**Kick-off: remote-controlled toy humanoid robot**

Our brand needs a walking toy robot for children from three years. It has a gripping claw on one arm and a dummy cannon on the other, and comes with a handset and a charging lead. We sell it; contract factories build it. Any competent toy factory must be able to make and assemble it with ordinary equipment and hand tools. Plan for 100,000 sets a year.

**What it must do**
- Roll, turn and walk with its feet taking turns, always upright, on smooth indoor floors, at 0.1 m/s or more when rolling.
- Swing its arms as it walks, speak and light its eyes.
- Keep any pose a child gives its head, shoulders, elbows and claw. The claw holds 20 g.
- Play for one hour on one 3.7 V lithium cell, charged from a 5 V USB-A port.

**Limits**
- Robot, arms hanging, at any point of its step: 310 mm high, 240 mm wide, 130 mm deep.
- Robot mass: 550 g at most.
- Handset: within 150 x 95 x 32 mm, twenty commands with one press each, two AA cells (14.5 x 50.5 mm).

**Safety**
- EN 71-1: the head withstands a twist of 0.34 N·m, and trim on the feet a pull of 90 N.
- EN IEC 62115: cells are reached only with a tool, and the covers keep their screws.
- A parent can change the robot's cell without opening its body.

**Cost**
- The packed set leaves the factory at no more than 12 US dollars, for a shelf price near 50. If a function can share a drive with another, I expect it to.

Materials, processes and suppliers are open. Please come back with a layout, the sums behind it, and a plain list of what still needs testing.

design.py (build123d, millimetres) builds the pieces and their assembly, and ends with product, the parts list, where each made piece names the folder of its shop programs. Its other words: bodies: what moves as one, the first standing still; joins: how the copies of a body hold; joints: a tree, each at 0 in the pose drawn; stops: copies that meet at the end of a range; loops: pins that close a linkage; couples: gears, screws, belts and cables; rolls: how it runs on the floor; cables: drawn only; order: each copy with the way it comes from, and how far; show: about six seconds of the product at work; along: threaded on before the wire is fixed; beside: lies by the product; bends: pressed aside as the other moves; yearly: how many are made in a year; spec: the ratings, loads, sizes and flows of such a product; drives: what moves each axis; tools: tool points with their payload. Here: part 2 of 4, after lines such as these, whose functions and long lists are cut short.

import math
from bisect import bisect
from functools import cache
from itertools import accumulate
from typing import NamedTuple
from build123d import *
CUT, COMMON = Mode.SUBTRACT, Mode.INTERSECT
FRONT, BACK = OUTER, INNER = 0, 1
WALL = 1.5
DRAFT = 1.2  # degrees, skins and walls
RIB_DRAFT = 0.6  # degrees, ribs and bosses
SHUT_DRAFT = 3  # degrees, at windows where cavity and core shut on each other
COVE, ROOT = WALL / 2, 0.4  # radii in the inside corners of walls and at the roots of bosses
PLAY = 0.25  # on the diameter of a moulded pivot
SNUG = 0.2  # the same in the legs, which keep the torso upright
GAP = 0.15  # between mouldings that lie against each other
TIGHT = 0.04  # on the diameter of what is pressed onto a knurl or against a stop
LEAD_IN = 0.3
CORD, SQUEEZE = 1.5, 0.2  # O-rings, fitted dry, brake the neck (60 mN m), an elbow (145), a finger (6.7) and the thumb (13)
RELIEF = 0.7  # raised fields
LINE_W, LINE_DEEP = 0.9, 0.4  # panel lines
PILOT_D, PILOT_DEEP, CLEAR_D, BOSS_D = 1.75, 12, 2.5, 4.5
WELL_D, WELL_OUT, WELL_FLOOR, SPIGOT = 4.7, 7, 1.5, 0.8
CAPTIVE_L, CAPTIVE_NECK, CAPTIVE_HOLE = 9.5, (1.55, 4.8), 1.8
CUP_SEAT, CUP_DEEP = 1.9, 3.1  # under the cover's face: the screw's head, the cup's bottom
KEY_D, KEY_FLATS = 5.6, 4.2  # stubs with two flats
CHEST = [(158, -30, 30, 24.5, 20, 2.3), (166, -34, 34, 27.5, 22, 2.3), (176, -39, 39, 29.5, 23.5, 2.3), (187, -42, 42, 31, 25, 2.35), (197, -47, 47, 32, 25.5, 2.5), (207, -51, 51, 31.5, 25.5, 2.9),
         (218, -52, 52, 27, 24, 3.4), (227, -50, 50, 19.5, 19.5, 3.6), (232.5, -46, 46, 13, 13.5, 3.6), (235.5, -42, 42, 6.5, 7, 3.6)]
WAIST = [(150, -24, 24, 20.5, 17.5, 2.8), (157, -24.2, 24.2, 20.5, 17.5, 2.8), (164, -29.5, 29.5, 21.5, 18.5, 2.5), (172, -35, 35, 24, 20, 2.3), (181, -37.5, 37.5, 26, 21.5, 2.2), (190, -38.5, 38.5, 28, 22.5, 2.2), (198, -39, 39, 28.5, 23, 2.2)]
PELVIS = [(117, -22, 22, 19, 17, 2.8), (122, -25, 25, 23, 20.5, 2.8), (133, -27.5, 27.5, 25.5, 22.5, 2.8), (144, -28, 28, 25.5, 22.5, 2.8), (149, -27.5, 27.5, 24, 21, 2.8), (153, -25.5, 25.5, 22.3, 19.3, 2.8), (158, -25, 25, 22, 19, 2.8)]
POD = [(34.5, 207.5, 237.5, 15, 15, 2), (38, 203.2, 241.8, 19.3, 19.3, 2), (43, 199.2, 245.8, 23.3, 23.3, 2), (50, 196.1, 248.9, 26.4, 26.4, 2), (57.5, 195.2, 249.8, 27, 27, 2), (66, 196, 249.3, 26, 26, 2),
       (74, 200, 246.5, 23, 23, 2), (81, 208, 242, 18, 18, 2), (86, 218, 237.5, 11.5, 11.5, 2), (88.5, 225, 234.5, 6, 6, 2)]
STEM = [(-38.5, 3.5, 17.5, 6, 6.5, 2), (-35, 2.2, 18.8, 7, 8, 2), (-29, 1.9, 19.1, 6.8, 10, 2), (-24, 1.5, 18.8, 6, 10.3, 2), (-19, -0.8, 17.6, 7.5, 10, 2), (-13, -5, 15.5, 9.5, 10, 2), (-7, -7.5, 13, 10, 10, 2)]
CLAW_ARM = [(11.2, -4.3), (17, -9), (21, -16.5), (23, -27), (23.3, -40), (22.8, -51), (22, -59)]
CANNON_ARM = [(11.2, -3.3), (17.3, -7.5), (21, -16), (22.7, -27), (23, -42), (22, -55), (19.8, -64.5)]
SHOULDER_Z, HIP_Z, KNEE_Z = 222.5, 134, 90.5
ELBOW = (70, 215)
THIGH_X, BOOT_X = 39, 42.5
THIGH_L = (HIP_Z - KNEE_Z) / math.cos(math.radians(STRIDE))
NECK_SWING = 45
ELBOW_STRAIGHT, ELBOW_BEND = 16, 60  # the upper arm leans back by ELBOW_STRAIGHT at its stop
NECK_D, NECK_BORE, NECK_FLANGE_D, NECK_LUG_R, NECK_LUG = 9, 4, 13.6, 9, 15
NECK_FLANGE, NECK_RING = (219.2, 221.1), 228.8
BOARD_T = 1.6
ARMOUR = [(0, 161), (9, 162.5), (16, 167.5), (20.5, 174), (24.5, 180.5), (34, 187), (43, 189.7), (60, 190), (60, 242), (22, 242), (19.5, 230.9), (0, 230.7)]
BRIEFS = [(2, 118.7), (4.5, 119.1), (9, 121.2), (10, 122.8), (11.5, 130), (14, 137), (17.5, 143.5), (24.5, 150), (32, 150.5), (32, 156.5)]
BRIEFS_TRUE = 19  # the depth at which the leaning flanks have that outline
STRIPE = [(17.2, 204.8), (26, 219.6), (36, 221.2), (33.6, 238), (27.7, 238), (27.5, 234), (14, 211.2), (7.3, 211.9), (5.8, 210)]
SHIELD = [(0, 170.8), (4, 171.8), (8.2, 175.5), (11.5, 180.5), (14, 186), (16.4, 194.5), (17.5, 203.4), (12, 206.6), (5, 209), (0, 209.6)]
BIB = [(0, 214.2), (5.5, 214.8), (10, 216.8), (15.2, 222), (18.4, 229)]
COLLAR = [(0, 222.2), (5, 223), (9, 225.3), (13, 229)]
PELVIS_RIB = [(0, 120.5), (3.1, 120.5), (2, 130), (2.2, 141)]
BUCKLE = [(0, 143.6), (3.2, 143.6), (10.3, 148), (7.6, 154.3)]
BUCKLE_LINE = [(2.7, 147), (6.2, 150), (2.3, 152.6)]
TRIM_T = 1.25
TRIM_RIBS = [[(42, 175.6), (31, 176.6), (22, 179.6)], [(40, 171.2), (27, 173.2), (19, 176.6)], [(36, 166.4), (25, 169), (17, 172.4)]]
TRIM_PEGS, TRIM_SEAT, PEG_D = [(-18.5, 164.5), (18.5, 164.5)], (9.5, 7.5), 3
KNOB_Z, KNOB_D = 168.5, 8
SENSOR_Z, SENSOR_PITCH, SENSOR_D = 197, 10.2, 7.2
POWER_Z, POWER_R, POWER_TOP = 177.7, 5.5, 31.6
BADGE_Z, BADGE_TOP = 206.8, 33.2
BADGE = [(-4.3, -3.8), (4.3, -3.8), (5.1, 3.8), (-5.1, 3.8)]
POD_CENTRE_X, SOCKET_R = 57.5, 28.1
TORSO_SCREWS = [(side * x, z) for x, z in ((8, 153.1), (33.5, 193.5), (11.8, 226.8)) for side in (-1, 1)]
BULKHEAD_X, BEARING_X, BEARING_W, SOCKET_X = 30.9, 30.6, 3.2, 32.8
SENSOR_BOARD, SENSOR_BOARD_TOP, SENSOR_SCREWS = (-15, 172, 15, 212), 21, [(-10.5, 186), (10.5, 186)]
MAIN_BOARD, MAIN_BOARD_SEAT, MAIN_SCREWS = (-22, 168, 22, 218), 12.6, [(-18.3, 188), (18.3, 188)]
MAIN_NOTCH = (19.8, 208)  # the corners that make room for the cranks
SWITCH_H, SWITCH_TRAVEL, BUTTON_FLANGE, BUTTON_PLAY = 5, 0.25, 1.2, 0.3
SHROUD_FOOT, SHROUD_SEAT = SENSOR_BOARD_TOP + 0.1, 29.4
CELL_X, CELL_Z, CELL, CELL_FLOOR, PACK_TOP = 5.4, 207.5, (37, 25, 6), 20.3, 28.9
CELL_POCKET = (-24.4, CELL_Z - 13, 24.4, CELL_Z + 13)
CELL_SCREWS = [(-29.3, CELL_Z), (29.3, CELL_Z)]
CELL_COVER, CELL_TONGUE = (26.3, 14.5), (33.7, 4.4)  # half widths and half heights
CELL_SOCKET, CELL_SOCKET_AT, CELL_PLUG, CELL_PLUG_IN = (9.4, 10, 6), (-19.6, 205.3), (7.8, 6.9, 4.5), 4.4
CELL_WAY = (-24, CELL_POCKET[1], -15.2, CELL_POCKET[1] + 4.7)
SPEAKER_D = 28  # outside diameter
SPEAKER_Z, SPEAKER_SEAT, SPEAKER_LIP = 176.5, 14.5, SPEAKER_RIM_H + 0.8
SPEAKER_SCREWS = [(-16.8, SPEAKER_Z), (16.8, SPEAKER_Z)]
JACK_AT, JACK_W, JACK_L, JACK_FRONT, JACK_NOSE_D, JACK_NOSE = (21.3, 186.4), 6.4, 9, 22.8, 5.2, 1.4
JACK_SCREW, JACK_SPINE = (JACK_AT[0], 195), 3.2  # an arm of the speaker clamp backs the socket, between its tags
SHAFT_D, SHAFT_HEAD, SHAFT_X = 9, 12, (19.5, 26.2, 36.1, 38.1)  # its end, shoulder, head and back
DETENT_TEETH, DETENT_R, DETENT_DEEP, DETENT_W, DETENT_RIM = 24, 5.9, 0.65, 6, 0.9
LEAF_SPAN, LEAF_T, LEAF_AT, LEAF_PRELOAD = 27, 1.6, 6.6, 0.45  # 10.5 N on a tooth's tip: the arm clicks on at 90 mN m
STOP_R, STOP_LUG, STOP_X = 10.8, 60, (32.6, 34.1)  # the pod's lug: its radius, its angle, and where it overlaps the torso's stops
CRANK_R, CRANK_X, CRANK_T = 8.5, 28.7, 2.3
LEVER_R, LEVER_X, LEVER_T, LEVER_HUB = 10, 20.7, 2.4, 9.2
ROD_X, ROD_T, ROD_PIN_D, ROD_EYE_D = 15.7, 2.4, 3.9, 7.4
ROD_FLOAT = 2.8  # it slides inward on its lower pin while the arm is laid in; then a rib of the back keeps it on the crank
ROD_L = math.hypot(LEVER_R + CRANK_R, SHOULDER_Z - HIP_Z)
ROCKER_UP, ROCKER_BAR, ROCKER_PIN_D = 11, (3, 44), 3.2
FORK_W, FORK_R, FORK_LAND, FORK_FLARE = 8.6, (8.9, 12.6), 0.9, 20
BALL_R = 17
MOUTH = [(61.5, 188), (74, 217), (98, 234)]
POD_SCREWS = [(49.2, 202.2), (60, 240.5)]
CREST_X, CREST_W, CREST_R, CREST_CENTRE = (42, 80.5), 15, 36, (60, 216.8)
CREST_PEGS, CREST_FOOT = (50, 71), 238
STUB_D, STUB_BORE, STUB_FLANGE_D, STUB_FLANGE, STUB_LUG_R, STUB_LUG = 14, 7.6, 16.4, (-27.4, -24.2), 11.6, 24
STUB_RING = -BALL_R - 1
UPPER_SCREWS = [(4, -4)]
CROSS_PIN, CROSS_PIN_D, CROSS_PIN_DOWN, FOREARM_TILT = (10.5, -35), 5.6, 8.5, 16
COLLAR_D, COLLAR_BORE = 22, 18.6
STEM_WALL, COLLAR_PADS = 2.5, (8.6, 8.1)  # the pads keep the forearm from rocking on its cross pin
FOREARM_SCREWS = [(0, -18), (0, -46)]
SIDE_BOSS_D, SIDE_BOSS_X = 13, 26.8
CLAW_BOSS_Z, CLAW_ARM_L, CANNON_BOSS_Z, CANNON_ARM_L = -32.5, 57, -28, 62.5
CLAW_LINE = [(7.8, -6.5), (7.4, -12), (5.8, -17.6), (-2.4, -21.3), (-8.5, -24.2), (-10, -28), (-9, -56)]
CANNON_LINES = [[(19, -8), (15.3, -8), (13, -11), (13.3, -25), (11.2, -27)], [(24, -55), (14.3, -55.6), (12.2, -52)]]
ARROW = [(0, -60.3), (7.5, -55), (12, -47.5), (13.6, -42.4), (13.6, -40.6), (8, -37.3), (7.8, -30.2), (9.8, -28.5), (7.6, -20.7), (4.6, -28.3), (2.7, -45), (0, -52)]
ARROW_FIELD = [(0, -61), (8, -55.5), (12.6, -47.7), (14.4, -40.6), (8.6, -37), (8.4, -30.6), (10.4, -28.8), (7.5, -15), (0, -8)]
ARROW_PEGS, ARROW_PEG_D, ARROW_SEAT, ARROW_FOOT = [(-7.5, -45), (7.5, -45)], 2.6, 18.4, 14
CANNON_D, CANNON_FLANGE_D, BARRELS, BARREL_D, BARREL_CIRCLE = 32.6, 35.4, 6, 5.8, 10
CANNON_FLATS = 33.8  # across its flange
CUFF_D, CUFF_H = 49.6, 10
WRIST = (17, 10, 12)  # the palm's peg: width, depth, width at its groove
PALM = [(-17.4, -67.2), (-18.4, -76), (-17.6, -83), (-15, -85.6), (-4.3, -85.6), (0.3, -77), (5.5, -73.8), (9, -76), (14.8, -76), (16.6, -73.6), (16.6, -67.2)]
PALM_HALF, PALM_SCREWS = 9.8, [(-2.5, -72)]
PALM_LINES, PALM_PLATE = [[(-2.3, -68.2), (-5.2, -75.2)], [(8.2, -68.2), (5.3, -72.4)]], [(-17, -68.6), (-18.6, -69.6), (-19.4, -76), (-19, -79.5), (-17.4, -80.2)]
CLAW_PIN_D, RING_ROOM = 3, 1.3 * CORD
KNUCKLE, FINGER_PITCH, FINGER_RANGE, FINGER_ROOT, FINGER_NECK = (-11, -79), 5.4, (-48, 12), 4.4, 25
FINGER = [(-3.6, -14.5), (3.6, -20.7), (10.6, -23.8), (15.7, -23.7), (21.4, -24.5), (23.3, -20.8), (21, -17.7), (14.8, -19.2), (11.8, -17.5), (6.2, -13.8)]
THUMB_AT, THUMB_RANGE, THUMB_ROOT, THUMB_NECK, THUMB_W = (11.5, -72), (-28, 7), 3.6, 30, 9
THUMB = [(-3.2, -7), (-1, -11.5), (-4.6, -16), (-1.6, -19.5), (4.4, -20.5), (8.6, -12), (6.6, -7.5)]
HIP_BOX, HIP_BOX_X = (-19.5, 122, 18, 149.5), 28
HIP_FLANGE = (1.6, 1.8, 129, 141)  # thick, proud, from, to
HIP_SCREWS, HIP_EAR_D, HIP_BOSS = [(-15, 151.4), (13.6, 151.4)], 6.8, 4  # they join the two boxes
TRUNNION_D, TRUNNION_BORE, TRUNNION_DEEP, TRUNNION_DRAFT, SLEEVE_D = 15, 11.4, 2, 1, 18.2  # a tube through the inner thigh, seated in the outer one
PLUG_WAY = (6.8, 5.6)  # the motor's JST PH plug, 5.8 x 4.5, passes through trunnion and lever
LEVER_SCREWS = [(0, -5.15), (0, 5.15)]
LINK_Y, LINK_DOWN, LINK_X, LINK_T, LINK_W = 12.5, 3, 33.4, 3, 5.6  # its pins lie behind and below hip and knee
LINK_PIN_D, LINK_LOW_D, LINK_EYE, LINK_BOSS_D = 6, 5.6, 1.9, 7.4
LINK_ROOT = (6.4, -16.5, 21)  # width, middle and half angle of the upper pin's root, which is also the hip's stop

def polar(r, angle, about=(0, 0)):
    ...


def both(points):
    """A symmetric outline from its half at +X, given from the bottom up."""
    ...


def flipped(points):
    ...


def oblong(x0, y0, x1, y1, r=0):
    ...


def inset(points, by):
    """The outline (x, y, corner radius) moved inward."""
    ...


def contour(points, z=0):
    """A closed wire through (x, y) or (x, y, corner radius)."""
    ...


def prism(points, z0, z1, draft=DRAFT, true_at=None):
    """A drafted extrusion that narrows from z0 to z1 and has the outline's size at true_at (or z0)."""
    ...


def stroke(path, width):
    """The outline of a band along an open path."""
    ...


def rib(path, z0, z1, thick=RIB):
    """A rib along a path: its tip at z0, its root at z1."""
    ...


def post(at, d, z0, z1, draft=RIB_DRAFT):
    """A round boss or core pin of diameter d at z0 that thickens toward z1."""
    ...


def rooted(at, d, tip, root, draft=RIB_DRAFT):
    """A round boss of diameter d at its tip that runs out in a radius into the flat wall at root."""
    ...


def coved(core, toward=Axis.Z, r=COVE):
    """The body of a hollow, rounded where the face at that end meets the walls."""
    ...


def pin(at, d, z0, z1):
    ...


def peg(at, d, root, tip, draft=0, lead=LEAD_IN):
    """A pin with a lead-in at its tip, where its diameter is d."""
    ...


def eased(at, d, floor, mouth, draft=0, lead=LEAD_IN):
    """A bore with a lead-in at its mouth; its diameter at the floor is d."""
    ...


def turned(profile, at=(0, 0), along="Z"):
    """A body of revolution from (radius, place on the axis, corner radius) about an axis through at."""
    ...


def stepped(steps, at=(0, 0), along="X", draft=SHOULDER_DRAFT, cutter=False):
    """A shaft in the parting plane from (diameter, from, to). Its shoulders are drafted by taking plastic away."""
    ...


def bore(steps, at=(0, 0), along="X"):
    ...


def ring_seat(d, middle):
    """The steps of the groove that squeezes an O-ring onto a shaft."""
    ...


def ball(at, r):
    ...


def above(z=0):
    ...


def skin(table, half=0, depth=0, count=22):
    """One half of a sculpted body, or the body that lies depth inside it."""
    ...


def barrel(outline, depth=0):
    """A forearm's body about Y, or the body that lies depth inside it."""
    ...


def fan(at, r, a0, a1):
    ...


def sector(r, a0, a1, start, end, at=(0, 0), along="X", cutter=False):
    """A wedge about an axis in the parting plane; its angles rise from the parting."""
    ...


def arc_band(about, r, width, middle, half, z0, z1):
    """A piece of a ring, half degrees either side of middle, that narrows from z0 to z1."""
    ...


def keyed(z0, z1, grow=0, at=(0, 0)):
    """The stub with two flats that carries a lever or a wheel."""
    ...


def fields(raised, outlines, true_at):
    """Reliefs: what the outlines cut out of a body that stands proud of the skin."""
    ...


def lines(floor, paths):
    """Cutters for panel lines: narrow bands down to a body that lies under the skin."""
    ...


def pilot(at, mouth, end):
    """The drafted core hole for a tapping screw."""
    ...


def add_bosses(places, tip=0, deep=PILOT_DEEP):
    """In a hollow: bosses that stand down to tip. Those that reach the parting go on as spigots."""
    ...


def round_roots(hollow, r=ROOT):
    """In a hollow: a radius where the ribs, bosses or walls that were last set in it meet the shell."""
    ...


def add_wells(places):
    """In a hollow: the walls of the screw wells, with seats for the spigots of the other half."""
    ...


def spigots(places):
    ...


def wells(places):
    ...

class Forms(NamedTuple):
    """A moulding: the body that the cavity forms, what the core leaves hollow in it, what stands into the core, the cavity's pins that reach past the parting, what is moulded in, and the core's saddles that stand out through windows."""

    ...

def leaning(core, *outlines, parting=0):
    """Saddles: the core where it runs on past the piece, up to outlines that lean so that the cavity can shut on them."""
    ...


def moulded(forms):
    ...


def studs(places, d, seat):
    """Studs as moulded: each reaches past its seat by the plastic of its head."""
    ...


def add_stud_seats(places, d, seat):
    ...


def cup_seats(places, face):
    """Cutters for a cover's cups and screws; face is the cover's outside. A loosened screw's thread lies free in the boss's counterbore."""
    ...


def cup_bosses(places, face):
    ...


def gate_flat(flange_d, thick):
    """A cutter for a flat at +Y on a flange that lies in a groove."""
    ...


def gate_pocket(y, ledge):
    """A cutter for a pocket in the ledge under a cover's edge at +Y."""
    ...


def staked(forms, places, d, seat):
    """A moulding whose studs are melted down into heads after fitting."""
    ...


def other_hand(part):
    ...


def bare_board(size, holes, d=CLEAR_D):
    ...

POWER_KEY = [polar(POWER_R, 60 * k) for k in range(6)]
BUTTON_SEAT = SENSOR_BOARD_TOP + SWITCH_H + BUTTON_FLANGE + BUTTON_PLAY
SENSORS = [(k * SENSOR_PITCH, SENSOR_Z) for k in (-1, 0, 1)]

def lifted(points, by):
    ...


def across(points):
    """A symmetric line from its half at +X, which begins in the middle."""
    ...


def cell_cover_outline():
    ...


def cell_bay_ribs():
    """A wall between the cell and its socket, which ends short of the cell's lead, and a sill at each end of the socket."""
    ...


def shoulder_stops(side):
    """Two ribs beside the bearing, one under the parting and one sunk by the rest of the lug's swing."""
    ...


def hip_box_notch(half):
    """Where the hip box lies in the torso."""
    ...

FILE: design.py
@cache
def torso_forms(half):
    armour, briefs, sides = both(ARMOUR), both(BRIEFS), (-1, 1)
    pack, pocket = cell_cover_outline(), oblong(*CELL_POCKET, 1)
    jack = oblong(JACK_AT[0] - JACK_W / 2, JACK_AT[1] - JACK_W / 2, JACK_AT[0] + JACK_W / 2, JACK_AT[1] + JACK_W / 2)
    keys = [lifted(POWER_KEY, POWER_Z), lifted(BADGE, BADGE_Z)]
    with BuildPart() as outside:
        add(skin(CHEST, half) & prism(armour, -2, 40, RIB_DRAFT, 0))
        if half == FRONT:
            add(fields(skin(CHEST, half, -RELIEF), [STRIPE, flipped(STRIPE), both(SHIELD)], 28))
            add(lines(skin(CHEST, half, LINE_DEEP), [across(BIB), across(COLLAR)]), mode=CUT)
        add(skin(WAIST, half, TRIM_T + 0.1, 14))
        add(skin(PELVIS, half, 0, 16) & prism(briefs, -2, 40, SHUT_DRAFT, BRIEFS_TRUE) & prism(oblong(-40, BRIEFS[0][1], 40, BRIEFS[-1][1]), -2, 40, RIB_DRAFT, 0))
        if half == FRONT:
            add(fields(skin(PELVIS, half, -RELIEF, 16), [both(PELVIS_RIB + BUCKLE[1:])], 24))
            add(lines(skin(PELVIS, half, 0.3 - RELIEF, 16), [BUCKLE_LINE + flipped(BUCKLE_LINE)[::-1]]), mode=CUT)
            belt = [[(11, 151.7), (17, 151.6), (23, 151.7)], [(4, 142.6), (11, 146.8), (19, 149.8)]]
            add(lines(skin(PELVIS, half, LINE_DEEP, 16), belt + [flipped(path) for path in belt]), mode=CUT)
        else:
            add([prism(inset(pack, -1.4), 10, PACK_TOP, true_at=PACK_TOP), prism(inset(jack[:2] + lifted(jack[2:], 2), -1.4), 15, JACK_FRONT + JACK_NOSE, true_at=JACK_FRONT)])
            add([prism(inset(pack, -GAP), PACK_TOP + 1, PACK_TOP - WALL, 0), coved(prism(pocket, PACK_TOP, CELL_FLOOR, true_at=CELL_FLOOR), -Axis.Z, 0.5)], mode=CUT)
            add(prism(oblong(*CELL_POCKET[:2], CELL_WAY[2] + 1, CELL_POCKET[3] - 2, 1), PACK_TOP, CELL_FLOOR, true_at=CELL_FLOOR), mode=CUT)  # the socket lies flat in its bay
            add(cell_bay_ribs())
            add([*cup_seats(CELL_SCREWS, PACK_TOP), *wells(TORSO_SCREWS), gate_pocket(CELL_Z + CELL_COVER[1], PACK_TOP - WALL)], mode=CUT)
        add(above(), mode=COMMON)
    with BuildPart() as hollow:
        add(coved(skin(CHEST, half, WALL) & prism(inset(armour, WALL), -2, 40, RIB_DRAFT, 0)))
        add(skin(WAIST, half, TRIM_T + 0.1 + WALL, 14))
        add(skin(PELVIS, half, WALL, 16) & prism(inset(briefs, WALL), -2, 40, RIB_DRAFT, 0))
        add(hip_box_notch(half))
        add([ball((side * POD_CENTRE_X, SHOULDER_Z), SOCKET_R) & prism(oblong(side * SOCKET_X, 180, side * 90, 260), -1, 40, 0) for side in sides])
        if half == BACK:
            add(prism(lifted(oblong(-CELL_TONGUE[0], -CELL_TONGUE[1], *CELL_TONGUE, 4), CELL_Z), 12, PACK_TOP - CUP_DEEP - WALL - 0.05, true_at=PACK_TOP - CUP_DEEP))
        for side in sides:
            add(rib([(side * SOCKET_X, 194), (side * BULKHEAD_X, 199), (side * BULKHEAD_X, 240)], 0, 40, WALL), mode=CUT)
            add(rib([(side * BEARING_X, SHOULDER_Z - 6.5), (side * BEARING_X, SHOULDER_Z + 6.5)], 0, 40, BEARING_W), mode=CUT)
            add(bore([(SHAFT_D + PLAY, CRANK_X - 1, 36)], (0, SHOULDER_Z), "X" if side > 0 else "-X"))
            add(rib([(side * (HIP_FLANGE[0] + 0.75), HIP_FLANGE[2]), (side * (HIP_FLANGE[0] + 0.75), HIP_FLANGE[3])], abs(HIP_BOX[2 * half]) + GAP, 30, 1.2), mode=CUT)
        add([rib([(-13, z), (13, z)], 0, 40, thick) for z, thick in ((NECK_FLANGE[1] + 0.85, 1.3), (NECK_RING, BEARING_W))], mode=CUT)
        add([rib([(x, NECK_FLANGE[1] + 0.6), (x, 232)], 0, 40, 3.4 + 1.8 * half) for x, _ in TORSO_SCREWS[-2:]], mode=CUT)
        stop = 90 - NECK_SWING - NECK_LUG
        add(prism(oblong(-5.5, NECK_FLANGE[0], 5.5, NECK_FLANGE[1] + 0.6), 0, 40, -RIB_DRAFT), mode=CUT)
        add([sector(NECK_LUG_R + 0.4, a0, a1, NECK_FLANGE[0] - 1, NECK_FLANGE[1] + 0.1, along="Y", cutter=True) for a0, a1 in ((-5, 90 - stop), (90 + stop, 185))])
        add(bore([(NECK_FLANGE_D + 0.6, NECK_FLANGE[0] - 1, NECK_FLANGE[1] + 0.1), (NECK_D + PLAY, NECK_FLANGE[1] + 0.1, 233)], along="Y"))
        add(bore(ring_seat(NECK_D, NECK_RING), along="Y"))
        if half == FRONT:
            add([prism(inset(key, -1.5), BUTTON_SEAT, 40, -RIB_DRAFT) for key in keys], mode=CUT)
            add(prism(oblong(-14.8, SENSOR_Z - 4.6, 14.8, SENSOR_Z + 4.6, 4), SHROUD_SEAT, 40, -RIB_DRAFT), mode=CUT)
            add([prism(inset(key, -0.22), BUTTON_SEAT - 1, 36, RIB_DRAFT) for key in keys] + [pin(at, SENSOR_D + GAP, 28, 36) for at in SENSORS])
            add([stop for side in sides for stop in shoulder_stops(side)], mode=CUT)
            add_bosses(TORSO_SCREWS)
            add_bosses(SENSOR_SCREWS, SENSOR_BOARD_TOP, 7)
            add_bosses(MAIN_SCREWS, MAIN_BOARD_SEAT)
        else:
            crest_way = ball((POD_CENTRE_X, SHOULDER_Z), SOCKET_R + 3.4) & prism(oblong(CREST_X[0] - 0.8, 200, 70, SHOULDER_Z + 10), -1, 40, RIB_DRAFT)
            add([crest_way, crest_way.mirror(Plane.YZ)])
            add(prism(inset(pocket, -1.3), CELL_FLOOR - WALL, 40, -DRAFT), mode=CUT)
            add([*cup_bosses(CELL_SCREWS, PACK_TOP), rib(CELL_SCREWS, CELL_FLOOR - WALL, PACK_TOP, 2.4)], mode=CUT)
            add([rib([(side * (ROD_X - 1.3), SHOULDER_Z - 6.5), (side * (ROD_X - 1.3), SHOULDER_Z + 3.5)], 4, 40, WALL) for side in sides], mode=CUT)  # keep the push rods on
            add(prism(oblong(*CELL_WAY, 1), 15, CELL_FLOOR + 0.2, true_at=CELL_FLOOR - WALL))
            seat = post((0, SPEAKER_Z), SPEAKER_D + 2.6, SPEAKER_SEAT - SPEAKER_LIP, 40) - pin((0, SPEAKER_Z), SPEAKER_D + 0.3, 0, SPEAKER_SEAT) - post((0, SPEAKER_Z), SPEAKER_D - 3, 41, 0)
            add(seat, mode=CUT)
            add_bosses([*SPEAKER_SCREWS, JACK_SCREW], SPEAKER_SEAT - SPEAKER_LIP, 5.6)
            add([pin(polar(r, 360 * k / n, (0, SPEAKER_Z)), 2.2, 15, 30) for r, n in ((0, 1), (4.2, 6), (8.4, 12)) for k in range(n)])
            add(prism(inset(jack, -1.3), JACK_FRONT - 5, 40, -RIB_DRAFT), mode=CUT)
            add([prism(inset(jack, -0.05), JACK_FRONT - JACK_L, JACK_FRONT, RIB_DRAFT, JACK_FRONT), post(JACK_AT, JACK_NOSE_D + GAP, JACK_FRONT + JACK_NOSE + 1, JACK_FRONT - 1)])
            add_wells(TORSO_SCREWS)
        add_stud_seats(TRIM_PEGS, PEG_D, TRIM_SEAT[half])
    saddles = [saddle for side in sides for saddle in leaning(ball((side * POD_CENTRE_X, SHOULDER_Z), SOCKET_R), oblong(side * SOCKET_X, 190, side * 56, 244))]
    saddles += leaning(bore([(NECK_D + PLAY, NECK_RING, 233)], along="Y"), oblong(-NECK_D, 225, NECK_D, 232))
    return Forms(outside.part, hollow.part, spigots(TORSO_SCREWS) if half == FRONT else (), saddles=saddles)


def make_torso_front():
    return moulded(torso_forms(FRONT))


def make_torso_back():
    return moulded(torso_forms(BACK))


@cache
def waist_trim_forms(half):
    edge = [p[:2] for p in inset(both(ARMOUR), -GAP)[:7]]
    outline = prism([*flipped(edge[:0:-1]), *edge, (edge[-1][0], BRIEFS[-1][1] + GAP), (-edge[-1][0], BRIEFS[-1][1] + GAP)], 0, 40, RIB_DRAFT)
    with BuildPart() as outside:
        add(skin(WAIST, half, 0, 14))
        add(fields(skin(WAIST, half, -RELIEF, 14), [stroke(way(path), 3) for path in TRIM_RIBS for way in (list, flipped)], 12))
        add([Pos(side * 31, KNOB_Z) * Rot(0, 0, -side * 30) * turned([(0, 0), (KNOB_D / 2, 0), (KNOB_D / 2, 5.2, 1.3), (0, 5.2)], along="X" if side > 0 else "-X") for side in (-1, 1)])
        add(outline, mode=COMMON)
    with BuildPart() as hollow:
        add(skin(WAIST, half, TRIM_T, 14))
        add(studs(TRIM_PEGS, PEG_D, TRIM_SEAT[half]), mode=CUT)
    return Forms(outside.part, hollow.part, saddles=leaning(hollow.part, oblong(-45, 154, 45, 193)))


def make_waist_trim_front():
    return staked(waist_trim_forms(FRONT), TRIM_PEGS, PEG_D, TRIM_SEAT[FRONT])


def make_waist_trim_back():
    return staked(waist_trim_forms(BACK), TRIM_PEGS, PEG_D, TRIM_SEAT[BACK])


def button_forms(outline, top):
    high = top - SENSOR_BOARD_TOP - SWITCH_H
    with BuildPart() as outside:
        add(prism(outline, 0, high, RIB_DRAFT))
        chamfer(outside.faces().sort_by(Axis.Z)[-1].edges(), 0.4)
        add(prism(inset(outline, -0.8), 0, BUTTON_FLANGE, 0))
    with BuildPart() as hollow:
        add(prism(inset(outline, 1.1), -1, high - 1.3))
        add(post((0, 0), 2.2, 0, high), mode=CUT)
    return Forms(outside.part, hollow.part)


def power_button_forms():
    return button_forms(POWER_KEY, POWER_TOP)


def badge_button_forms():
    return button_forms(BADGE, BADGE_TOP)


def make_power_button():
    return moulded(power_button_forms())


def make_badge_button():
    return moulded(badge_button_forms())


def sensor_shroud_forms():
    """Three tubes that keep the 5 mm emitters from shining straight into the receiver, which has a chamber under the middle one."""
    step, places = SHROUD_SEAT - SHROUD_FOOT, [(x, 0) for x, _ in SENSORS]
    with BuildPart() as outside:
        add([prism(oblong(-15, -4.8, 15, 4.8, 4.4), 0, 1.2), prism(oblong(-8, -4.1, 8, 4.1), 0, 5.6)])
        add([turned([(0, 0), (4.5, 0), (4.35, step), (SENSOR_D / 2, step), (SENSOR_D / 2 - 0.05, step + 3.5), (0, step + 3.5)], at) for at in places])
    with BuildPart() as hollow:
        add([post(at, 5.1, step + 4, -1, 1) + post(at, 6.6, step - 0.8, -1, 1) for at in places])
        add(prism(oblong(-4.2, -2.9, 4.2, 2.9), -1, 4.4, true_at=0))
    return Forms(outside.part, hollow.part)


def make_sensor_shroud():
    return moulded(sensor_shroud_forms())


def make_sensor_board():
    return bare_board(SENSOR_BOARD, SENSOR_SCREWS)


MAIN_OUTLINE = both([(MAIN_BOARD[2], MAIN_BOARD[1]), (MAIN_BOARD[2], MAIN_NOTCH[1] - 2), MAIN_NOTCH, (MAIN_NOTCH[0], MAIN_BOARD[3])])


def make_main_board():
    with BuildPart() as board:
        with BuildSketch():
            Polygon(*MAIN_OUTLINE, align=None)
            with Locations(*MAIN_SCREWS):
                Circle(CLEAR_D / 2, mode=CUT)
        extrude(amount=BOARD_T)
    return board.part


def cover_forms(outline, screws, keepers):
    """A battery cover. Its screws cut their way once through the floors of its cups, and hang there."""
    with BuildPart() as outside:
        add(prism(outline, 0, WALL))
        add([peg(at, WELL_OUT, 0, WALL - CUP_DEEP) for at in screws] + keepers)
    return Forms(outside.part, pins=[post(at, WELL_D, WALL - CUP_SEAT, WALL + 1) + pin(at, CAPTIVE_HOLE, -CUP_DEEP, 0) for at in screws])


def cell_cover_forms():
    (x, z), down = CELL_SOCKET_AT, CELL_FLOOR + CELL_SOCKET[2] + 0.1 - PACK_TOP + WALL
    return cover_forms(cell_cover_outline(), CELL_SCREWS, [rib([(x, z - 4), (x, z + 4)], down, 0)])


def make_cell_cover():
    return moulded(cell_cover_forms())


def speaker_clamp_forms():
    """A ring on the loudspeaker, with a deep arm that takes the push of the charging plug."""
    reach, (x, y), end = SPEAKER_SCREWS[1][0], lifted([JACK_AT], -SPEAKER_Z)[0], lifted([JACK_SCREW], -SPEAKER_Z)[0]
    arm, back = [(reach + 1, 1), (x, x - reach), end], JACK_FRONT - JACK_L - SPEAKER_SEAT + SPEAKER_LIP + WALL
    with BuildPart() as outside:
        with BuildSketch():
            Circle(SPEAKER_D / 2 + 1.3)
            SlotCenterToCenter(2 * reach, 6)
            Polygon(*stroke(arm, JACK_SPINE)[::-1], align=None)
            with Locations(end):
                Circle(3)
            Circle(SPEAKER_D / 2 - 1.6, mode=CUT)
            with Locations((-reach, 0), (reach, 0), end):
                Circle(CLEAR_D / 2, mode=CUT)
        extrude(amount=WALL)
        add([pin((0, side * (SPEAKER_D / 2 - 0.8)), 1.4, WALL, WALL + 0.6) for side in (-1, 1)])  # the ring springs on these pips
        add(prism(oblong(x - JACK_SPINE / 2, y - JACK_W / 2, x + JACK_SPINE / 2, y + JACK_W / 2), WALL, back, 0))
        add(prism(stroke([(reach + 1.9, 1.9), arm[1], (x, end[1] - 2.6)], JACK_SPINE - 0.6), 0, -2.6))
    return Forms(outside.part)


def make_speaker_clamp():
    return moulded(speaker_clamp_forms())


# ---------------------------------------------------------------- shoulder drive and pelvis


def shoulder_shaft_forms():
    """Z runs inward from the back of its square head."""
    end, shoulder, head = (SHAFT_X[3] - x for x in SHAFT_X[:3])
    with BuildPart() as outside:
        add(prism(oblong(-SHAFT_HEAD / 2, -SHAFT_HEAD / 2, SHAFT_HEAD / 2, SHAFT_HEAD / 2), 0, head, 0))
        add(turned([(0, head), (SHAFT_D / 2 + 0.04, head), (SHAFT_D / 2 - 0.04, shoulder), (0, shoulder)]))
        add(keyed(shoulder, end))
        add(pilot((0, 0), end + 0.1, shoulder - 1.5), mode=CUT)
    return Forms(outside.part, post((0, 0), 5.2, shoulder - 1.5, -1, 1))


def make_shoulder_shaft():
    return moulded(shoulder_shaft_forms())


def detent_wheel_forms():
    with BuildPart() as outside:
        with BuildSketch():
            Polygon(*(polar(DETENT_R - DETENT_DEEP * (1 - k % 2), 180 * k / DETENT_TEETH) for k in range(2 * DETENT_TEETH)), align=None)
        extrude(amount=DETENT_W)
        add(peg((0, 0), 2 * DETENT_R + 0.2, DETENT_W, 0, lead=1.1), mode=COMMON)  # it wedges the leaf aside as it goes on
        add(pin((0, 0), 2 * DETENT_R + 0.1, DETENT_W, DETENT_W + DETENT_RIM))  # keeps the leaf in its seats
        add(keyed(-1, DETENT_W + 2, 0.06), mode=CUT)
        add(eased((0, 0), KEY_FLATS - 0.2, 1.2, 0, lead=1.1), mode=CUT)
    return Forms(outside.part)


def make_detent_wheel():
    return moulded(detent_wheel_forms())


def detent_spring_forms():
    """A leaf whose nose presses into the detent wheel above it."""
    end, nose = LEAF_SPAN / 2 + 1.8, DETENT_R - DETENT_DEEP - LEAF_PRELOAD
    with BuildPart() as outside:
        with BuildSketch():
            Polygon((-end, -LEAF_AT - LEAF_T), (end, -LEAF_AT - LEAF_T), (end, -LEAF_AT), (1.2, -LEAF_AT), (0, -nose), (-1.2, -LEAF_AT), (-end, -LEAF_AT), align=None)
        extrude(amount=DETENT_W - 0.3)
        add(eased((0, 0), 2 * nose - 0.2, DETENT_W - 1.5, DETENT_W - 0.3, lead=1), mode=CUT)
    return Forms(outside.part)


def make_detent_spring():
    return moulded(detent_spring_forms())


@cache
def crank_forms():
    """Z runs inward."""
    span, low, top, step = LEAF_SPAN / 2, -LEAF_AT - LEAF_T, CRANK_T + DETENT_W, CRANK_X - ROD_X - ROD_T - 0.2
    seat = oblong(-span - 1.9, low, span + 1.9, PLAY - LEAF_AT)
    with BuildPart() as outside:
        add(prism([(-span - 3, low - 1.5), (span + 3, low - 1.5), (span + 3, -LEAF_AT + 1.5), (CRANK_R + 3.2, 3, 2), (3, 6.8, 5), (-5, 6.8, 5), (-span - 3, -LEAF_AT + 1.5)], 0, CRANK_T, 0))
        add([post((CRANK_R, 0), 4.6, step, 0), peg((CRANK_R, 0), ROD_PIN_D, step, step + ROD_T + 0.4)])
        add([prism(oblong(side * span, low - 1.5, side * (span + 3), -LEAF_AT + 1.5), CRANK_T, top, RIB_DRAFT) for side in (-1, 1)])
        add([prism(seat, CRANK_T + 0.3, top + 1, -RIB_DRAFT), prism(seat, top - LEAD_IN, top + 0.1, -45)], mode=CUT)  # the leaf's ends are free to tilt
    return Forms(outside.part, Part([eased((0, 0), SHAFT_D + PLAY, CRANK_T + 0.1, 0), post((CRANK_R, 0), 1.8, step - 1.2, -1)]))


@cache
def make_right_crank():
    return moulded(crank_forms())


def make_left_crank():
    return other_hand(make_right_crank())


def trunnion_way():
    return oblong(-TRUNNION_BORE / 2 + 0.2, -PLUG_WAY[1] / 2, TRUNNION_BORE / 2 - 0.2, PLUG_WAY[1] / 2, 2.6)


@cache
def hip_lever_forms():
    """Z runs inward. Two dogs key it to the trunnion; its fork works the rocker and its pin the push rod."""
    (wide, high), half, tip = PLUG_WAY, (ROCKER_BAR[0] + SNUG) / 2, LEVER_X - ROD_X + ROD_FLOAT + 0.2
    fork = oblong(-half, FORK_R[0], half, FORK_R[1] + 2)
    with BuildPart() as outside:
        with BuildSketch():
            Circle(LEVER_HUB)
            with Locations((-LEVER_R / 2, 0)):
                SlotCenterToCenter(LEVER_R, 6.2)
            Rectangle(FORK_W, FORK_R[1], align=(Align.CENTER, Align.MIN))
            Rectangle(wide, high, mode=CUT)
            with Locations(*LEVER_SCREWS):
                Circle(CLEAR_D / 2, mode=CUT)
        extrude(amount=LEVER_T)
        add(peg((-LEVER_R, 0), ROD_PIN_D, LEVER_T, tip))
        add([prism(fork, -1, LEVER_T, 0), prism(fork, FORK_LAND, LEVER_T + 0.1, -FORK_FLARE), pilot((-LEVER_R, 0), tip + 0.1, 1)], mode=CUT)
    dogs = prism(inset(trunnion_way(), 0.04), 0, -2, 5) - prism(oblong(-wide / 2, -high, wide / 2, high), 1, -3, 0)
    return Forms(outside.part, lugs=dogs.solids())


@cache
def make_right_hip_lever():
    return moulded(hip_lever_forms())


def make_left_hip_lever():
    return other_hand(make_right_hip_lever())


def strap(length, thick, width, eyes):
    """A flat link along Y with a boss of these diameters at each end."""
    with BuildPart() as body:
        with BuildSketch():
            Rectangle(width, length, align=(Align.CENTER, Align.MIN))
            for y, d in zip((0, length), eyes):
                with Locations((0, y)):
                    Circle(d / 2)
        extrude(amount=thick)
    return body.part


def push_rod_forms():
    """Z runs outward."""
    ends = [(0, 0), (0, ROD_L)]
    with BuildPart() as outside:
        add(strap(ROD_L, ROD_T, 4, [ROD_EYE_D] * 2))
        add(prism(oblong(-1, 15, 1, ROD_L - 12), ROD_T, ROD_T + 1.4))  # against buckling while the detent clicks
        add([eased(at, ROD_PIN_D + PLAY, -1, ROD_T) for at in ends], mode=CUT)
    return Forms(outside.part)


def leg_link_forms():
    """Z runs outward. Its lower pin enters from outside and its upper one from inside; the outer thigh backs its collar."""
    low, high, top = LINK_LOW_D + SNUG, LINK_PIN_D + SNUG, THIGH_X - LINK_X - SNUG
    with BuildPart() as outside:
        add(strap(THIGH_L, LINK_T, LINK_W, [low + 2 * LINK_EYE, high + 2 * LINK_EYE]))
        add(pin((0, THIGH_L), high + 3, LINK_T, top))
        add(eased((0, 0), low, -1, LINK_T), mode=CUT)
    return Forms(outside.part, eased((0, THIGH_L), high, top + 0.1, 0, lead=0.5))


def make_push_rod():
    return moulded(push_rod_forms())


def make_leg_link():
    return moulded(leg_link_forms())


def rocker_bar():
    d, long = ROCKER_BAR
    return turned([(0, -long / 2), (d / 2 - LEAD_IN, -long / 2), (d / 2, LEAD_IN - long / 2), (d / 2, long / 2 - LEAD_IN), (d / 2 - LEAD_IN, long / 2), (0, long / 2)], along="X")


def rocker_forms():
    """A post on two pins, about the middle of its bar."""
    low, high = (z - HIP_Z - ROCKER_UP for z in (HIP_BOX[1] + WALL + 0.2, HIP_BOX[3] - WALL - 0.2))
    with BuildPart() as outside:
        add(stepped([(ROCKER_PIN_D, low - WALL, low), (4, low, high), (ROCKER_PIN_D, high, high + WALL)], along="Y"))
        add(stepped([(ROCKER_BAR[0] + 2.2, -5, 5)]))
    return Forms(outside.part, inserts=[rocker_bar()])


def make_rocker():
    return moulded(rocker_forms())


def link_root(grow, swing, z0, z1):
    """The root of the leg link's upper pin: an arc about the hip."""
    return arc_band((0, HIP_Z), math.hypot(LINK_Y, LINK_DOWN), LINK_ROOT[0] + grow, LINK_ROOT[1], LINK_ROOT[2] + swing, z0, z1)


@cache
def hip_box_forms(bosses):
    """The left one has the bosses of the two screws, the right one their seats."""
    outline, face, hip, link = oblong(*HIP_BOX, 7), HIP_BOX_X - WALL, (0, HIP_Z), (LINK_Y, HIP_Z - LINK_DOWN)
    sleeve, shoulder, ear, r = LEVER_X + SNUG, LINK_X - GAP, HIP_BOSS if bosses else SPIGOT + WELL_FLOOR, HIP_EAR_D / 2
    with BuildPart() as outside:
        add(Solid.make_loft([contour(inset(outline, by), z) for z, by in ((0, 0), (20, 0.5), (face, 1.6), (HIP_BOX_X, 2.8))], ruled=True))
        add(prism(oblong(HIP_BOX[0] - HIP_FLANGE[1], HIP_FLANGE[2], HIP_BOX[2] + HIP_FLANGE[1], HIP_FLANGE[3]), 0, HIP_FLANGE[0], 0))
        add([prism([(y - r, z - 6.4), (y + r, z - 6.4), (y + r, z + r, r - 0.1), (y - r, z + r, r - 0.1)], 0, ear) for y, z in HIP_SCREWS])
        add([link_root(0, 0, face - 0.5, shoulder), peg(link, LINK_PIN_D - 0.05, shoulder, LINK_X + LINK_T + 1.8, RIB_DRAFT, 0.6)])
        add(eased(hip, TRUNNION_D + SNUG, sleeve - 0.5, HIP_BOX_X, TRUNNION_DRAFT), mode=CUT)
    with BuildPart() as hollow:
        add(coved(Solid.make_loft([contour(inset(outline, by + WALL), z) for z, by in ((-1, 0), (20, 0.5), (face, 1.6))], ruled=True)))
        add([link_root(-3.2, -8, face - 1, shoulder - WALL), post(link, 2, LINK_X + LINK_T + 0.3, face)])
        add([rooted(hip, SLEEVE_D, sleeve, face), rib([(0, HIP_Z - 8), (0, HIP_BOX[1])], sleeve, face + 0.5, 9)], mode=CUT)
        add([rib(lifted(path, HIP_Z), sleeve, face + 0.5, 1.3) for path in ([(-5.7, 6), (-5.7, 16)], [(5.7, 6), (5.7, 16)], [(-8, 0), (-20, 0)], [(7.5, 3), (19, 3)])], mode=CUT)
        add(bore([(ROCKER_PIN_D + SNUG, HIP_BOX[1] - 1, HIP_BOX[3] + 1)], along="Y"))
        add([prism(oblong(y0, HIP_BOX[3] - 5, y1, HIP_BOX[3] + 2), -1, top, SHUT_DRAFT, top / 2) for y0, y1, top in ((-10.4, -3.2, ROD_X + ROD_T + 2), (5.1, 9.4, 15))])  # push rod, wires
        if bosses:
            add([pilot(at, -SPIGOT - 0.1, ear + 1) for at in HIP_SCREWS])
        else:
            add([pin(at, d, -1, end) for at in HIP_SCREWS for d, end in ((BOSS_D + GAP, SPIGOT), (CLEAR_D, ear + 1))])
    return Forms(outside.part, hollow.part, spigots(HIP_SCREWS) if bosses else (), saddles=leaning(hollow.part, oblong(-12, HIP_BOX[3] - 5, 12, HIP_BOX[3] + 0.6)))


def make_left_hip_box():
    return moulded(hip_box_forms(True))


def make_right_hip_box():
    return other_hand(moulded(hip_box_forms(False)))


# ---------------------------------------------------------------- arms


def pod_skin(depth=0):
    return Rot(0, 0, -90) * skin([(x, -top, -bottom, *rest) for x, bottom, top, *rest in POD], FRONT, depth)


def pod_mouth(back=0):
    """What opens the pod toward the elbow; it leans, so that the rim is bevelled."""
    wires = []
    for z, lean in ((-2, back - 0.5), (32, back + 8)):
        a, b, c, d = (Vector(x - 0.8 * lean, y + 0.6 * lean, z) for x, y in (*MOUTH, (110, 185)))
        wires.append(Wire([Edge.make_three_point_arc(a, b, c), Edge.make_line(c, d), Edge.make_line(d, a)]))
    return Solid.make_loft(wires, ruled=True)


@cache
def pod_forms(half):
    x, z = ELBOW
    flange = (x + STUB_FLANGE[0], x + STUB_FLANGE[1])
    stops = (STUB_LUG + ELBOW_BEND - ELBOW_STRAIGHT, STUB_LUG + ELBOW_STRAIGHT)  # of the lower lug; the upper one runs into the other half
    key, back = SHAFT_HEAD / 2 + 0.65, SHAFT_X[3] + 0.85
    with BuildPart() as outside:
        add(pod_skin())
        add(pod_mouth(), mode=CUT)
        add(above(), mode=COMMON)
        if half == BACK:
            add(sector(STOP_R, 0, STOP_LUG, STOP_X[0], POD[0][0] + 0.8, (0, SHOULDER_Z)))
            add(wells(POD_SCREWS), mode=CUT)
    with BuildPart() as hollow:
        add(pod_skin(WALL))
        add(pod_mouth(WALL), mode=CUT)
        round_roots(hollow, COVE)
        add(rib([(35, SHOULDER_Z - key), (back, SHOULDER_Z - key), (back, SHOULDER_Z + key), (35, SHOULDER_Z + key)], 0, 30), mode=CUT)
        add([rib([(at, 195), (at, z + 10.5)], 0, 30, thick) for at, thick in ((flange[1] + 0.85, 1.3), (x + STUB_RING, BEARING_W))], mode=CUT)
        add(prism(oblong(flange[0] + 0.4, 195, flange[1] + 0.6, z + 10.5), 0, 30, -RIB_DRAFT), mode=CUT)
        add([sector(STUB_LUG_R + 0.4, a0, a1, flange[0] - 1, flange[1] + 0.1, (0, z), cutter=True) for a0, a1 in ((180 - stops[half], 185), (-5, stops[1 - half]))])
        add(bore([(STUB_FLANGE_D + 0.6, flange[0] - 1, flange[1] + 0.1), (STUB_D + GAP, flange[1] + 0.1, x - BALL_R + 2)], (0, z)))
        add(bore(ring_seat(STUB_D, x + STUB_RING), (0, z)))
        add([ball(ELBOW, BALL_R + 0.3), bore([(SHAFT_D + GAP, STOP_X[0] - 1, 37)], (0, SHOULDER_Z))])
        add([bore([(PEG_D, 244, 255)], (at, 0), "Y") for at in CREST_PEGS])
        (add_bosses if half == FRONT else add_wells)(POD_SCREWS)
    return Forms(outside.part, hollow.part, spigots(POD_SCREWS) if half == FRONT else (), saddles=leaning(hollow.part, oblong(STOP_X[0] - 0.4, SHOULDER_Z - 6, 36.5, SHOULDER_Z + 6)))


@cache
def make_left_pod_front():
    return moulded(pod_forms(FRONT))


@cache
def make_right_pod_back():
    return moulded(pod_forms(BACK))


def make_right_pod_front():
    return other_hand(make_left_pod_front())


def make_left_pod_back():
    return other_hand(make_right_pod_back())


@cache
def pod_crest_forms():
    """Z is up."""
    half, pod = CREST_W / 2, Rot(90, 0, 0) * (pod_skin(-0.06) & above())
    arch = turned([(0, -half - 1), (CREST_R - 1.3, -half - 1), (CREST_R, -half / 2, 12), (CREST_R, half / 2, 12), (CREST_R - 1.3, half + 1), (0, half + 1)], along="Y")
    with BuildPart() as outside:
        add(prism(oblong(CREST_X[0], -half, CREST_X[1], half, 1), CREST_FOOT, 256, true_at=246))
        add(Pos(CREST_CENTRE[0], 0, CREST_CENTRE[1]) * arch, mode=COMMON)
    with BuildPart() as hollow:
        add(pod)
        mirror(about=Plane.XZ)
        add([pin((x, 0), PEG_D - 0.1, 244.5, 256) for x in CREST_PEGS], mode=CUT)
    return Forms(outside.part, hollow.part, saddles=leaning(hollow.part, oblong(CREST_X[0] - 2, -half - 2, CREST_X[1] + 2, half + 2), parting=CREST_FOOT))


def make_pod_crest():
    return moulded(pod_crest_forms())

@cache
def upper_arm_forms(half):
    """About the elbow, with the stub that turns in the pod and the cross pin that holds the forearm."""
    with BuildPart() as outside:
        add(ball((0, 0), BALL_R))
        add(skin(STEM, half, 0, 14))
        add(stepped([(STUB_FLANGE_D, *STUB_FLANGE), (STUB_D, STUB_FLANGE[1], -14)]))
        add([sector(STUB_LUG_R, turn - STUB_LUG, turn + STUB_LUG, *STUB_FLANGE) for turn in (0, 180)])
        add(stepped([(CROSS_PIN_D, -11.5, 11.5)], CROSS_PIN))
        add(above(), mode=COMMON)
        if half == BACK:
            add(wells(UPPER_SCREWS), mode=CUT)
    with BuildPart() as hollow:
        add(coved(skin(STEM, half, STEM_WALL, 14), -Axis.Y))
        add(rib([(CROSS_PIN[0], CROSS_PIN[1] - 3), (10, -24), (6.5, -12)], 0, 20, 1.4), mode=CUT)
        round_roots(hollow)
        add([ball((0, 0), BALL_R - WALL), bore([(STUB_BORE, -28, -12)])])
        (add_bosses if half == FRONT else add_wells)(UPPER_SCREWS)
    return Forms(outside.part, hollow.part, spigots(UPPER_SCREWS) if half == FRONT else (), saddles=leaning(hollow.part, oblong(STUB_FLANGE[0] - 0.4, -6, -20, 6)))


@cache
def make_left_upper_arm_front():
    return moulded(upper_arm_forms(FRONT))


@cache
def make_right_upper_arm_back():
    return moulded(upper_arm_forms(BACK))


def make_right_upper_arm_front():
    return other_hand(make_left_upper_arm_front())


def make_left_upper_arm_back():
    return other_hand(make_right_upper_arm_back())


@cache
def forearm_forms(cannon, half):
    """Down from the top of the collar. Only the cannon arm differs from side to side: its cap is toward the body."""
    outline, length, boss_z = (CANNON_ARM, CANNON_ARM_L, CANNON_BOSS_Z) if cannon else (CLAW_ARM, CLAW_ARM_L, CLAW_BOSS_Z)
    r, ways = SIDE_BOSS_D / 2, ("X", "-X") if half == FRONT else ("-X", "X")
    rim = oblong(-SIDE_BOSS_X - 0.4, -length - (0.9 if cannon else 0.3), SIDE_BOSS_X + 0.4, 0.6)
    white, inward = ways[:1] if cannon else ways, -1 if half == FRONT else 1
    with BuildPart() as outside:
        add(barrel(outline))
        add(turned([(0, 1), (COLLAR_D / 2 - 0.3, 1), (COLLAR_D / 2 + 1, -6), (0, -6)], along="Y"))
        add([turned([(0, 15), (r + 0.4, 15), (r, SIDE_BOSS_X, 1), (0, SIDE_BOSS_X)], (0, boss_z), way) for way in white])
        if half == FRONT and cannon:
            add(fields(barrel(outline, -RELIEF), [both(ARROW_FIELD)], 22))
        if half == FRONT:
            add(lines(barrel(outline, LINE_DEEP), CANNON_LINES + [flipped(path) for path in CANNON_LINES] if cannon else [CLAW_LINE]), mode=CUT)
        add(prism(oblong(-40, -length, 40, 0), 0, 40, RIB_DRAFT), mode=COMMON)
        if half == BACK:
            add(wells(FOREARM_SCREWS), mode=CUT)
    with BuildPart() as hollow:
        add(coved(barrel(outline, WALL) & prism(oblong(-40, WALL - length, 40, outline[0][1] - WALL), -1, 40, RIB_DRAFT, 0), -Axis.Y))
        add([rib([(side * 10.3, -CROSS_PIN_DOWN - 5), (side * 10.3, -2)], 0, 30, 1.3) for side in (-1, 1)], mode=CUT)
        if not cannon:
            round_roots(hollow)
        add([bore([(COLLAR_BORE, -8, 2)], along="Y"), bore([(CROSS_PIN_D + 0.1, -11.8, 11.8)], (0, -CROSS_PIN_DOWN))])
        add(prism(oblong(-3, -3.6, 3, -1), COLLAR_PADS[half], 12, -RIB_DRAFT), mode=CUT)
        add([bore([(SIDE_BOSS_D - 3, 15, SIDE_BOSS_X - 2.7)], (0, boss_z), way) for way in white] + [bore([(8, SIDE_BOSS_X - 1, 30)], (0, boss_z), way) for way in white])
        if cannon:
            add(rib([(-25, 3.8 - length), (25, 3.8 - length)], 0, 30), mode=CUT)
            round_roots(hollow)
            add(rib([(inward * 17.9, boss_z - 6), (inward * 17.9, boss_z + 6)], 0, 30), mode=CUT)
            add(bore([(CANNON_D + 0.1, -length - 1, WALL + 0.2 - length), (CANNON_FLANGE_D + 0.3, WALL + 0.2 - length, 3.2 - length), (CANNON_D - 3, 3.2 - length, 6 - length)], along="Y"))
            add([prism(oblong(side * (CANNON_FLATS / 2 + 0.06), 1 - length, side * 25, 4 - length), 0, 9, -RIB_DRAFT) for side in (-1, 1)], mode=CUT)
            add(bore([(SIDE_BOSS_D + 2.2, 18.6, 19.9), (SIDE_BOSS_D + 0.1, 19.9, 30)], (0, boss_z), ways[1]))
        else:
            add(prism(oblong(-WRIST[2] / 2 - 0.15, -length - 2, WRIST[2] / 2 + 0.15, 4 - length), -1, WRIST[1] / 2 + 0.1, RIB_DRAFT))
        if half == FRONT and cannon:
            add_stud_seats(ARROW_PEGS, ARROW_PEG_D, ARROW_SEAT)
        (add_bosses if half == FRONT else add_wells)(FOREARM_SCREWS)
    return Forms(outside.part, hollow.part, spigots(FOREARM_SCREWS) if half == FRONT else (), saddles=leaning(hollow.part, rim))


def make_claw_arm_front():
    return moulded(forearm_forms(False, FRONT))


def make_claw_arm_back():
    return moulded(forearm_forms(False, BACK))


def make_cannon_arm_front():
    return moulded(forearm_forms(True, FRONT))


def make_cannon_arm_back():
    return moulded(forearm_forms(True, BACK))


@cache
def arrow_plate_forms():
    with BuildPart() as outside:
        add(barrel(CANNON_ARM, -RELIEF - 1.3) & prism(both(ARROW), ARROW_FOOT, 30, RIB_DRAFT, 23))
    with BuildPart() as hollow:
        add(barrel(CANNON_ARM, -RELIEF - 0.08))
        add(studs(ARROW_PEGS, ARROW_PEG_D, ARROW_SEAT), mode=CUT)
    return Forms(outside.part, hollow.part, saddles=leaning(hollow.part, oblong(-16, -63, 16, -18), parting=ARROW_FOOT))


def make_arrow_plate():
    return staked(arrow_plate_forms(), ARROW_PEGS, ARROW_PEG_D, ARROW_SEAT)


def side_cap_forms():
    r, high = SIDE_BOSS_D / 2, SIDE_BOSS_X - 18.65
    with BuildPart() as outside:
        add(turned([(0, 0), (r + 1, 0), (r + 1, 1.2), (r, 1.2), (r - 0.15, high, 0.8), (4.4, high), (4.2, high - 1.2), (0, high - 1.2)]))
        add(gate_flat(SIDE_BOSS_D + 2, 1.2), mode=CUT)
    return Forms(outside.part, post((0, 0), SIDE_BOSS_D - 3, high - 2.5, -1, DRAFT))


def make_side_cap():
    return moulded(side_cap_forms())


@cache
def cannon_forms():
    """Z runs from its flange to the muzzles."""
    r, muzzles = CANNON_D / 2, [polar(BARREL_CIRCLE, 360 * k / BARRELS) for k in range(BARRELS)]
    with BuildPart() as outside:
        add(turned([(0, 0), (CANNON_FLANGE_D / 2, 0), (CANNON_FLANGE_D / 2, 1.4), (r, 1.4), (r - 0.25, 13, 0.5), (14.9, 13, 0.5), (14.7, 22, 0.8), (0, 22)]))
        add([Rot(0, 0, 30 * k) * prism(oblong(r - 0.9, -1.3, r + 2, 1.3), 14, 3.4, RIB_DRAFT) for k in range(12)], mode=CUT)
        add([rooted(at, BARREL_D, 27.5, 22, DRAFT) for at in muzzles])
        add([prism(oblong(side * CANNON_FLATS / 2, -10, side * 20, 10), -1, 2, 0) for side in (-1, 1)], mode=CUT)
        add(gate_flat(CANNON_FLANGE_D, 1.4), mode=CUT)
    with BuildPart() as hollow:
        add(turned([(0, -1), (r - 2, -1), (r - 2.3, 11.5, 0.5), (13.4, 11.5), (13.2, 20.5, COVE), (0, 20.5)]))
        add([post(at, BARREL_D - 2.6, 28, 20, DRAFT) for at in muzzles])
    return Forms(outside.part, hollow.part)


def make_cannon():
    return moulded(cannon_forms())


def cuff_ring_forms():
    """Z is down, from the forearm to the palm."""
    r, hole = CUFF_D / 2, oblong(-WRIST[0] / 2 - 0.15, -WRIST[1] / 2 - 0.15, WRIST[0] / 2 + 0.15, WRIST[1] / 2 + 0.15)
    with BuildPart() as outside:
        add(turned([(0, 0), (r, 0, 4.4), (r + 0.02, CUFF_H / 2), (r, CUFF_H, 4.4), (0, CUFF_H)]))
    with BuildPart() as hollow:
        add(post((0, 0), CUFF_D - 8.6, CUFF_H - WALL, -1, DRAFT))
        add(prism(hole, 0, CUFF_H + 1, 0))
    return Forms(outside.part, hollow.part)


def make_cuff_ring():
    return moulded(cuff_ring_forms())


@cache
def palm_forms(half):
    top, cheek = PALM[0][1], 1.5 * FINGER_PITCH + 0.1
    wide, narrow, groove, spacer = WRIST[0] / 2, WRIST[2] / 2, -CLAW_ARM_L, THUMB_W - cheek + 0.2
    wrist = both([(0, top - 1), (wide, top - 1), (wide, groove - 0.1), (narrow, groove - 0.1), (narrow, groove + WALL + 0.2), (wide, groove + WALL + 0.2), (wide, groove + WALL + 2)])[1:]
    with BuildPart() as outside:
        add(prism(PALM, 0, PALM_HALF, RIB_DRAFT))
        chamfer(outside.faces().sort_by(Axis.Z)[-1].edges(), 0.6)
        add(prism(wrist, 0, WRIST[1] / 2, RIB_DRAFT))
        add(turned([(0, 5), (5.2, 5), (5, PALM_HALF + 1.2), (3.6, PALM_HALF + 1.2), (3.4, PALM_HALF + 0.5), (2.8, PALM_HALF + 0.5), (2.4, PALM_HALF + 2.2, 1.2), (0, PALM_HALF + 2.4)], KNUCKLE))
        add(turned([(0, 5), (3, 5), (2.9, PALM_HALF + 1.8), (2, PALM_HALF + 1.8), (1.9, PALM_HALF + 1.3), (1.1, PALM_HALF + 1.3), (0.9, PALM_HALF + 1.9), (0, PALM_HALF + 1.9)], THUMB_AT))
        add(prism(PALM_PLATE, 0, PALM_HALF - 3, RIB_DRAFT))
        add([prism(stroke(path, LINE_W), PALM_HALF - LINE_DEEP, 15, 0) for path in PALM_LINES] if half == FRONT else wells(PALM_SCREWS), mode=CUT)
    with BuildPart() as hollow:
        add(prism(inset(PALM, WALL), -1, cheek, RIB_DRAFT, 0))
        add(prism(oblong(WALL - narrow, top - 3, narrow - WALL, groove + 2), -1, WRIST[1] / 2 - WALL))
        add(prism(fan(KNUCKLE, 14, -90 + FINGER_RANGE[0] - FINGER_NECK, -90 + FINGER_RANGE[1] + FINGER_NECK), -1, cheek, RIB_DRAFT, cheek - 1))
        add(prism(fan(THUMB_AT, 8, -80 + THUMB_RANGE[0] - THUMB_NECK, -80 + THUMB_RANGE[1] + THUMB_NECK), -1, cheek, RIB_DRAFT, cheek - 1))
        add(post(THUMB_AT, 2 * THUMB_ROOT + 0.5, cheek, -1))
        if half == FRONT:
            add_bosses(PALM_SCREWS, deep=7)
        else:
            add_wells(PALM_SCREWS)
            add(post(THUMB_AT, CLAW_PIN_D + 2.6, spacer, 15), mode=CUT)
        add([eased(at, CLAW_PIN_D - TIGHT, 10.1, cheek) for at in (KNUCKLE, THUMB_AT)] if half == FRONT else [eased(at, CLAW_PIN_D + 0.1, 10.1, mouth, RIB_DRAFT) for at, mouth in ((KNUCKLE, cheek), (THUMB_AT, spacer))])
    return Forms(outside.part, hollow.part, spigots(PALM_SCREWS) if half == FRONT else (), saddles=leaning(hollow.part, inset(PALM, -0.4)))


def make_palm_front():
    return moulded(palm_forms(FRONT))


def make_palm_back():
    return other_hand(moulded(palm_forms(BACK)))


def knuckle_bore(bottom, top, rings=1):
    """It runs free on the pin, and its counterbore squeezes the O-rings."""
    return [post((0, 0), CLAW_PIN_D + 0.2, top, bottom - 1), eased((0, 0), CLAW_PIN_D + 2 * CORD * (1 - SQUEEZE), top - rings * RING_ROOM, top, lead=0.4)]


def finger_forms():
    """About its knuckle, with the parting in its middle."""
    half, pad = 2.1, FINGER_PITCH / 2 - 0.05
    with BuildPart() as outside:
        with BuildSketch():
            Circle(FINGER_ROOT)
            Polygon((0, 0), polar(10, -90 - FINGER_NECK), *FINGER, polar(10, -90 + FINGER_NECK), align=None)
        extrude(amount=half, both=True)
        add([pin((0, 0), 7.6, -pad, pad), pin((2, -12.6), 5.6, -pad, pad), prism([(16, -23), (21, -23.8), (22.5, -20.8), (20.6, -18.4), (15.3, -19.9)], -pad + 0.4, pad - 0.4, 0)])
        add([pin((2, -12.6), 3.8, side * 1.9, side * 4) - pin((2, -12.6), 1.8, 0, side * 2.5) for side in (-1, 1)] + knuckle_bore(-pad, pad), mode=CUT)
        add([prism(stroke([(6.5, -22.8), (9.2, -15)], LINE_W), side * (half - LINE_DEEP), side * 4, 0) for side in (-1, 1)], mode=CUT)
    return Forms(outside.part)


def make_finger():
    return moulded(finger_forms())


def thumb_forms():
    outline = [polar(5, -80 - THUMB_NECK), *THUMB, polar(5, -80 + THUMB_NECK)]
    free_bore, counterbore = knuckle_bore(0, THUMB_W, 2)
    with BuildPart() as outside:
        add(post((0, 0), 2 * THUMB_ROOT, THUMB_W, 0))
        add(prism([(0, 0), *outline], 0, THUMB_W - 0.8, RIB_DRAFT))
        add(prism(inset([*THUMB[1:6], (4.5, -9.6)], 0.6), THUMB_W - 1, THUMB_W))
        add(counterbore, mode=CUT)
    with BuildPart() as hollow:
        add(prism(inset(outline, WALL), -1, THUMB_W - 2.3))
        fillet(hollow.edges().filter_by_position(Axis.Z, 0, THUMB_W), COVE)
        add(free_bore)
    return Forms(outside.part, hollow.part)


def make_thumb():
    return moulded(thumb_forms())
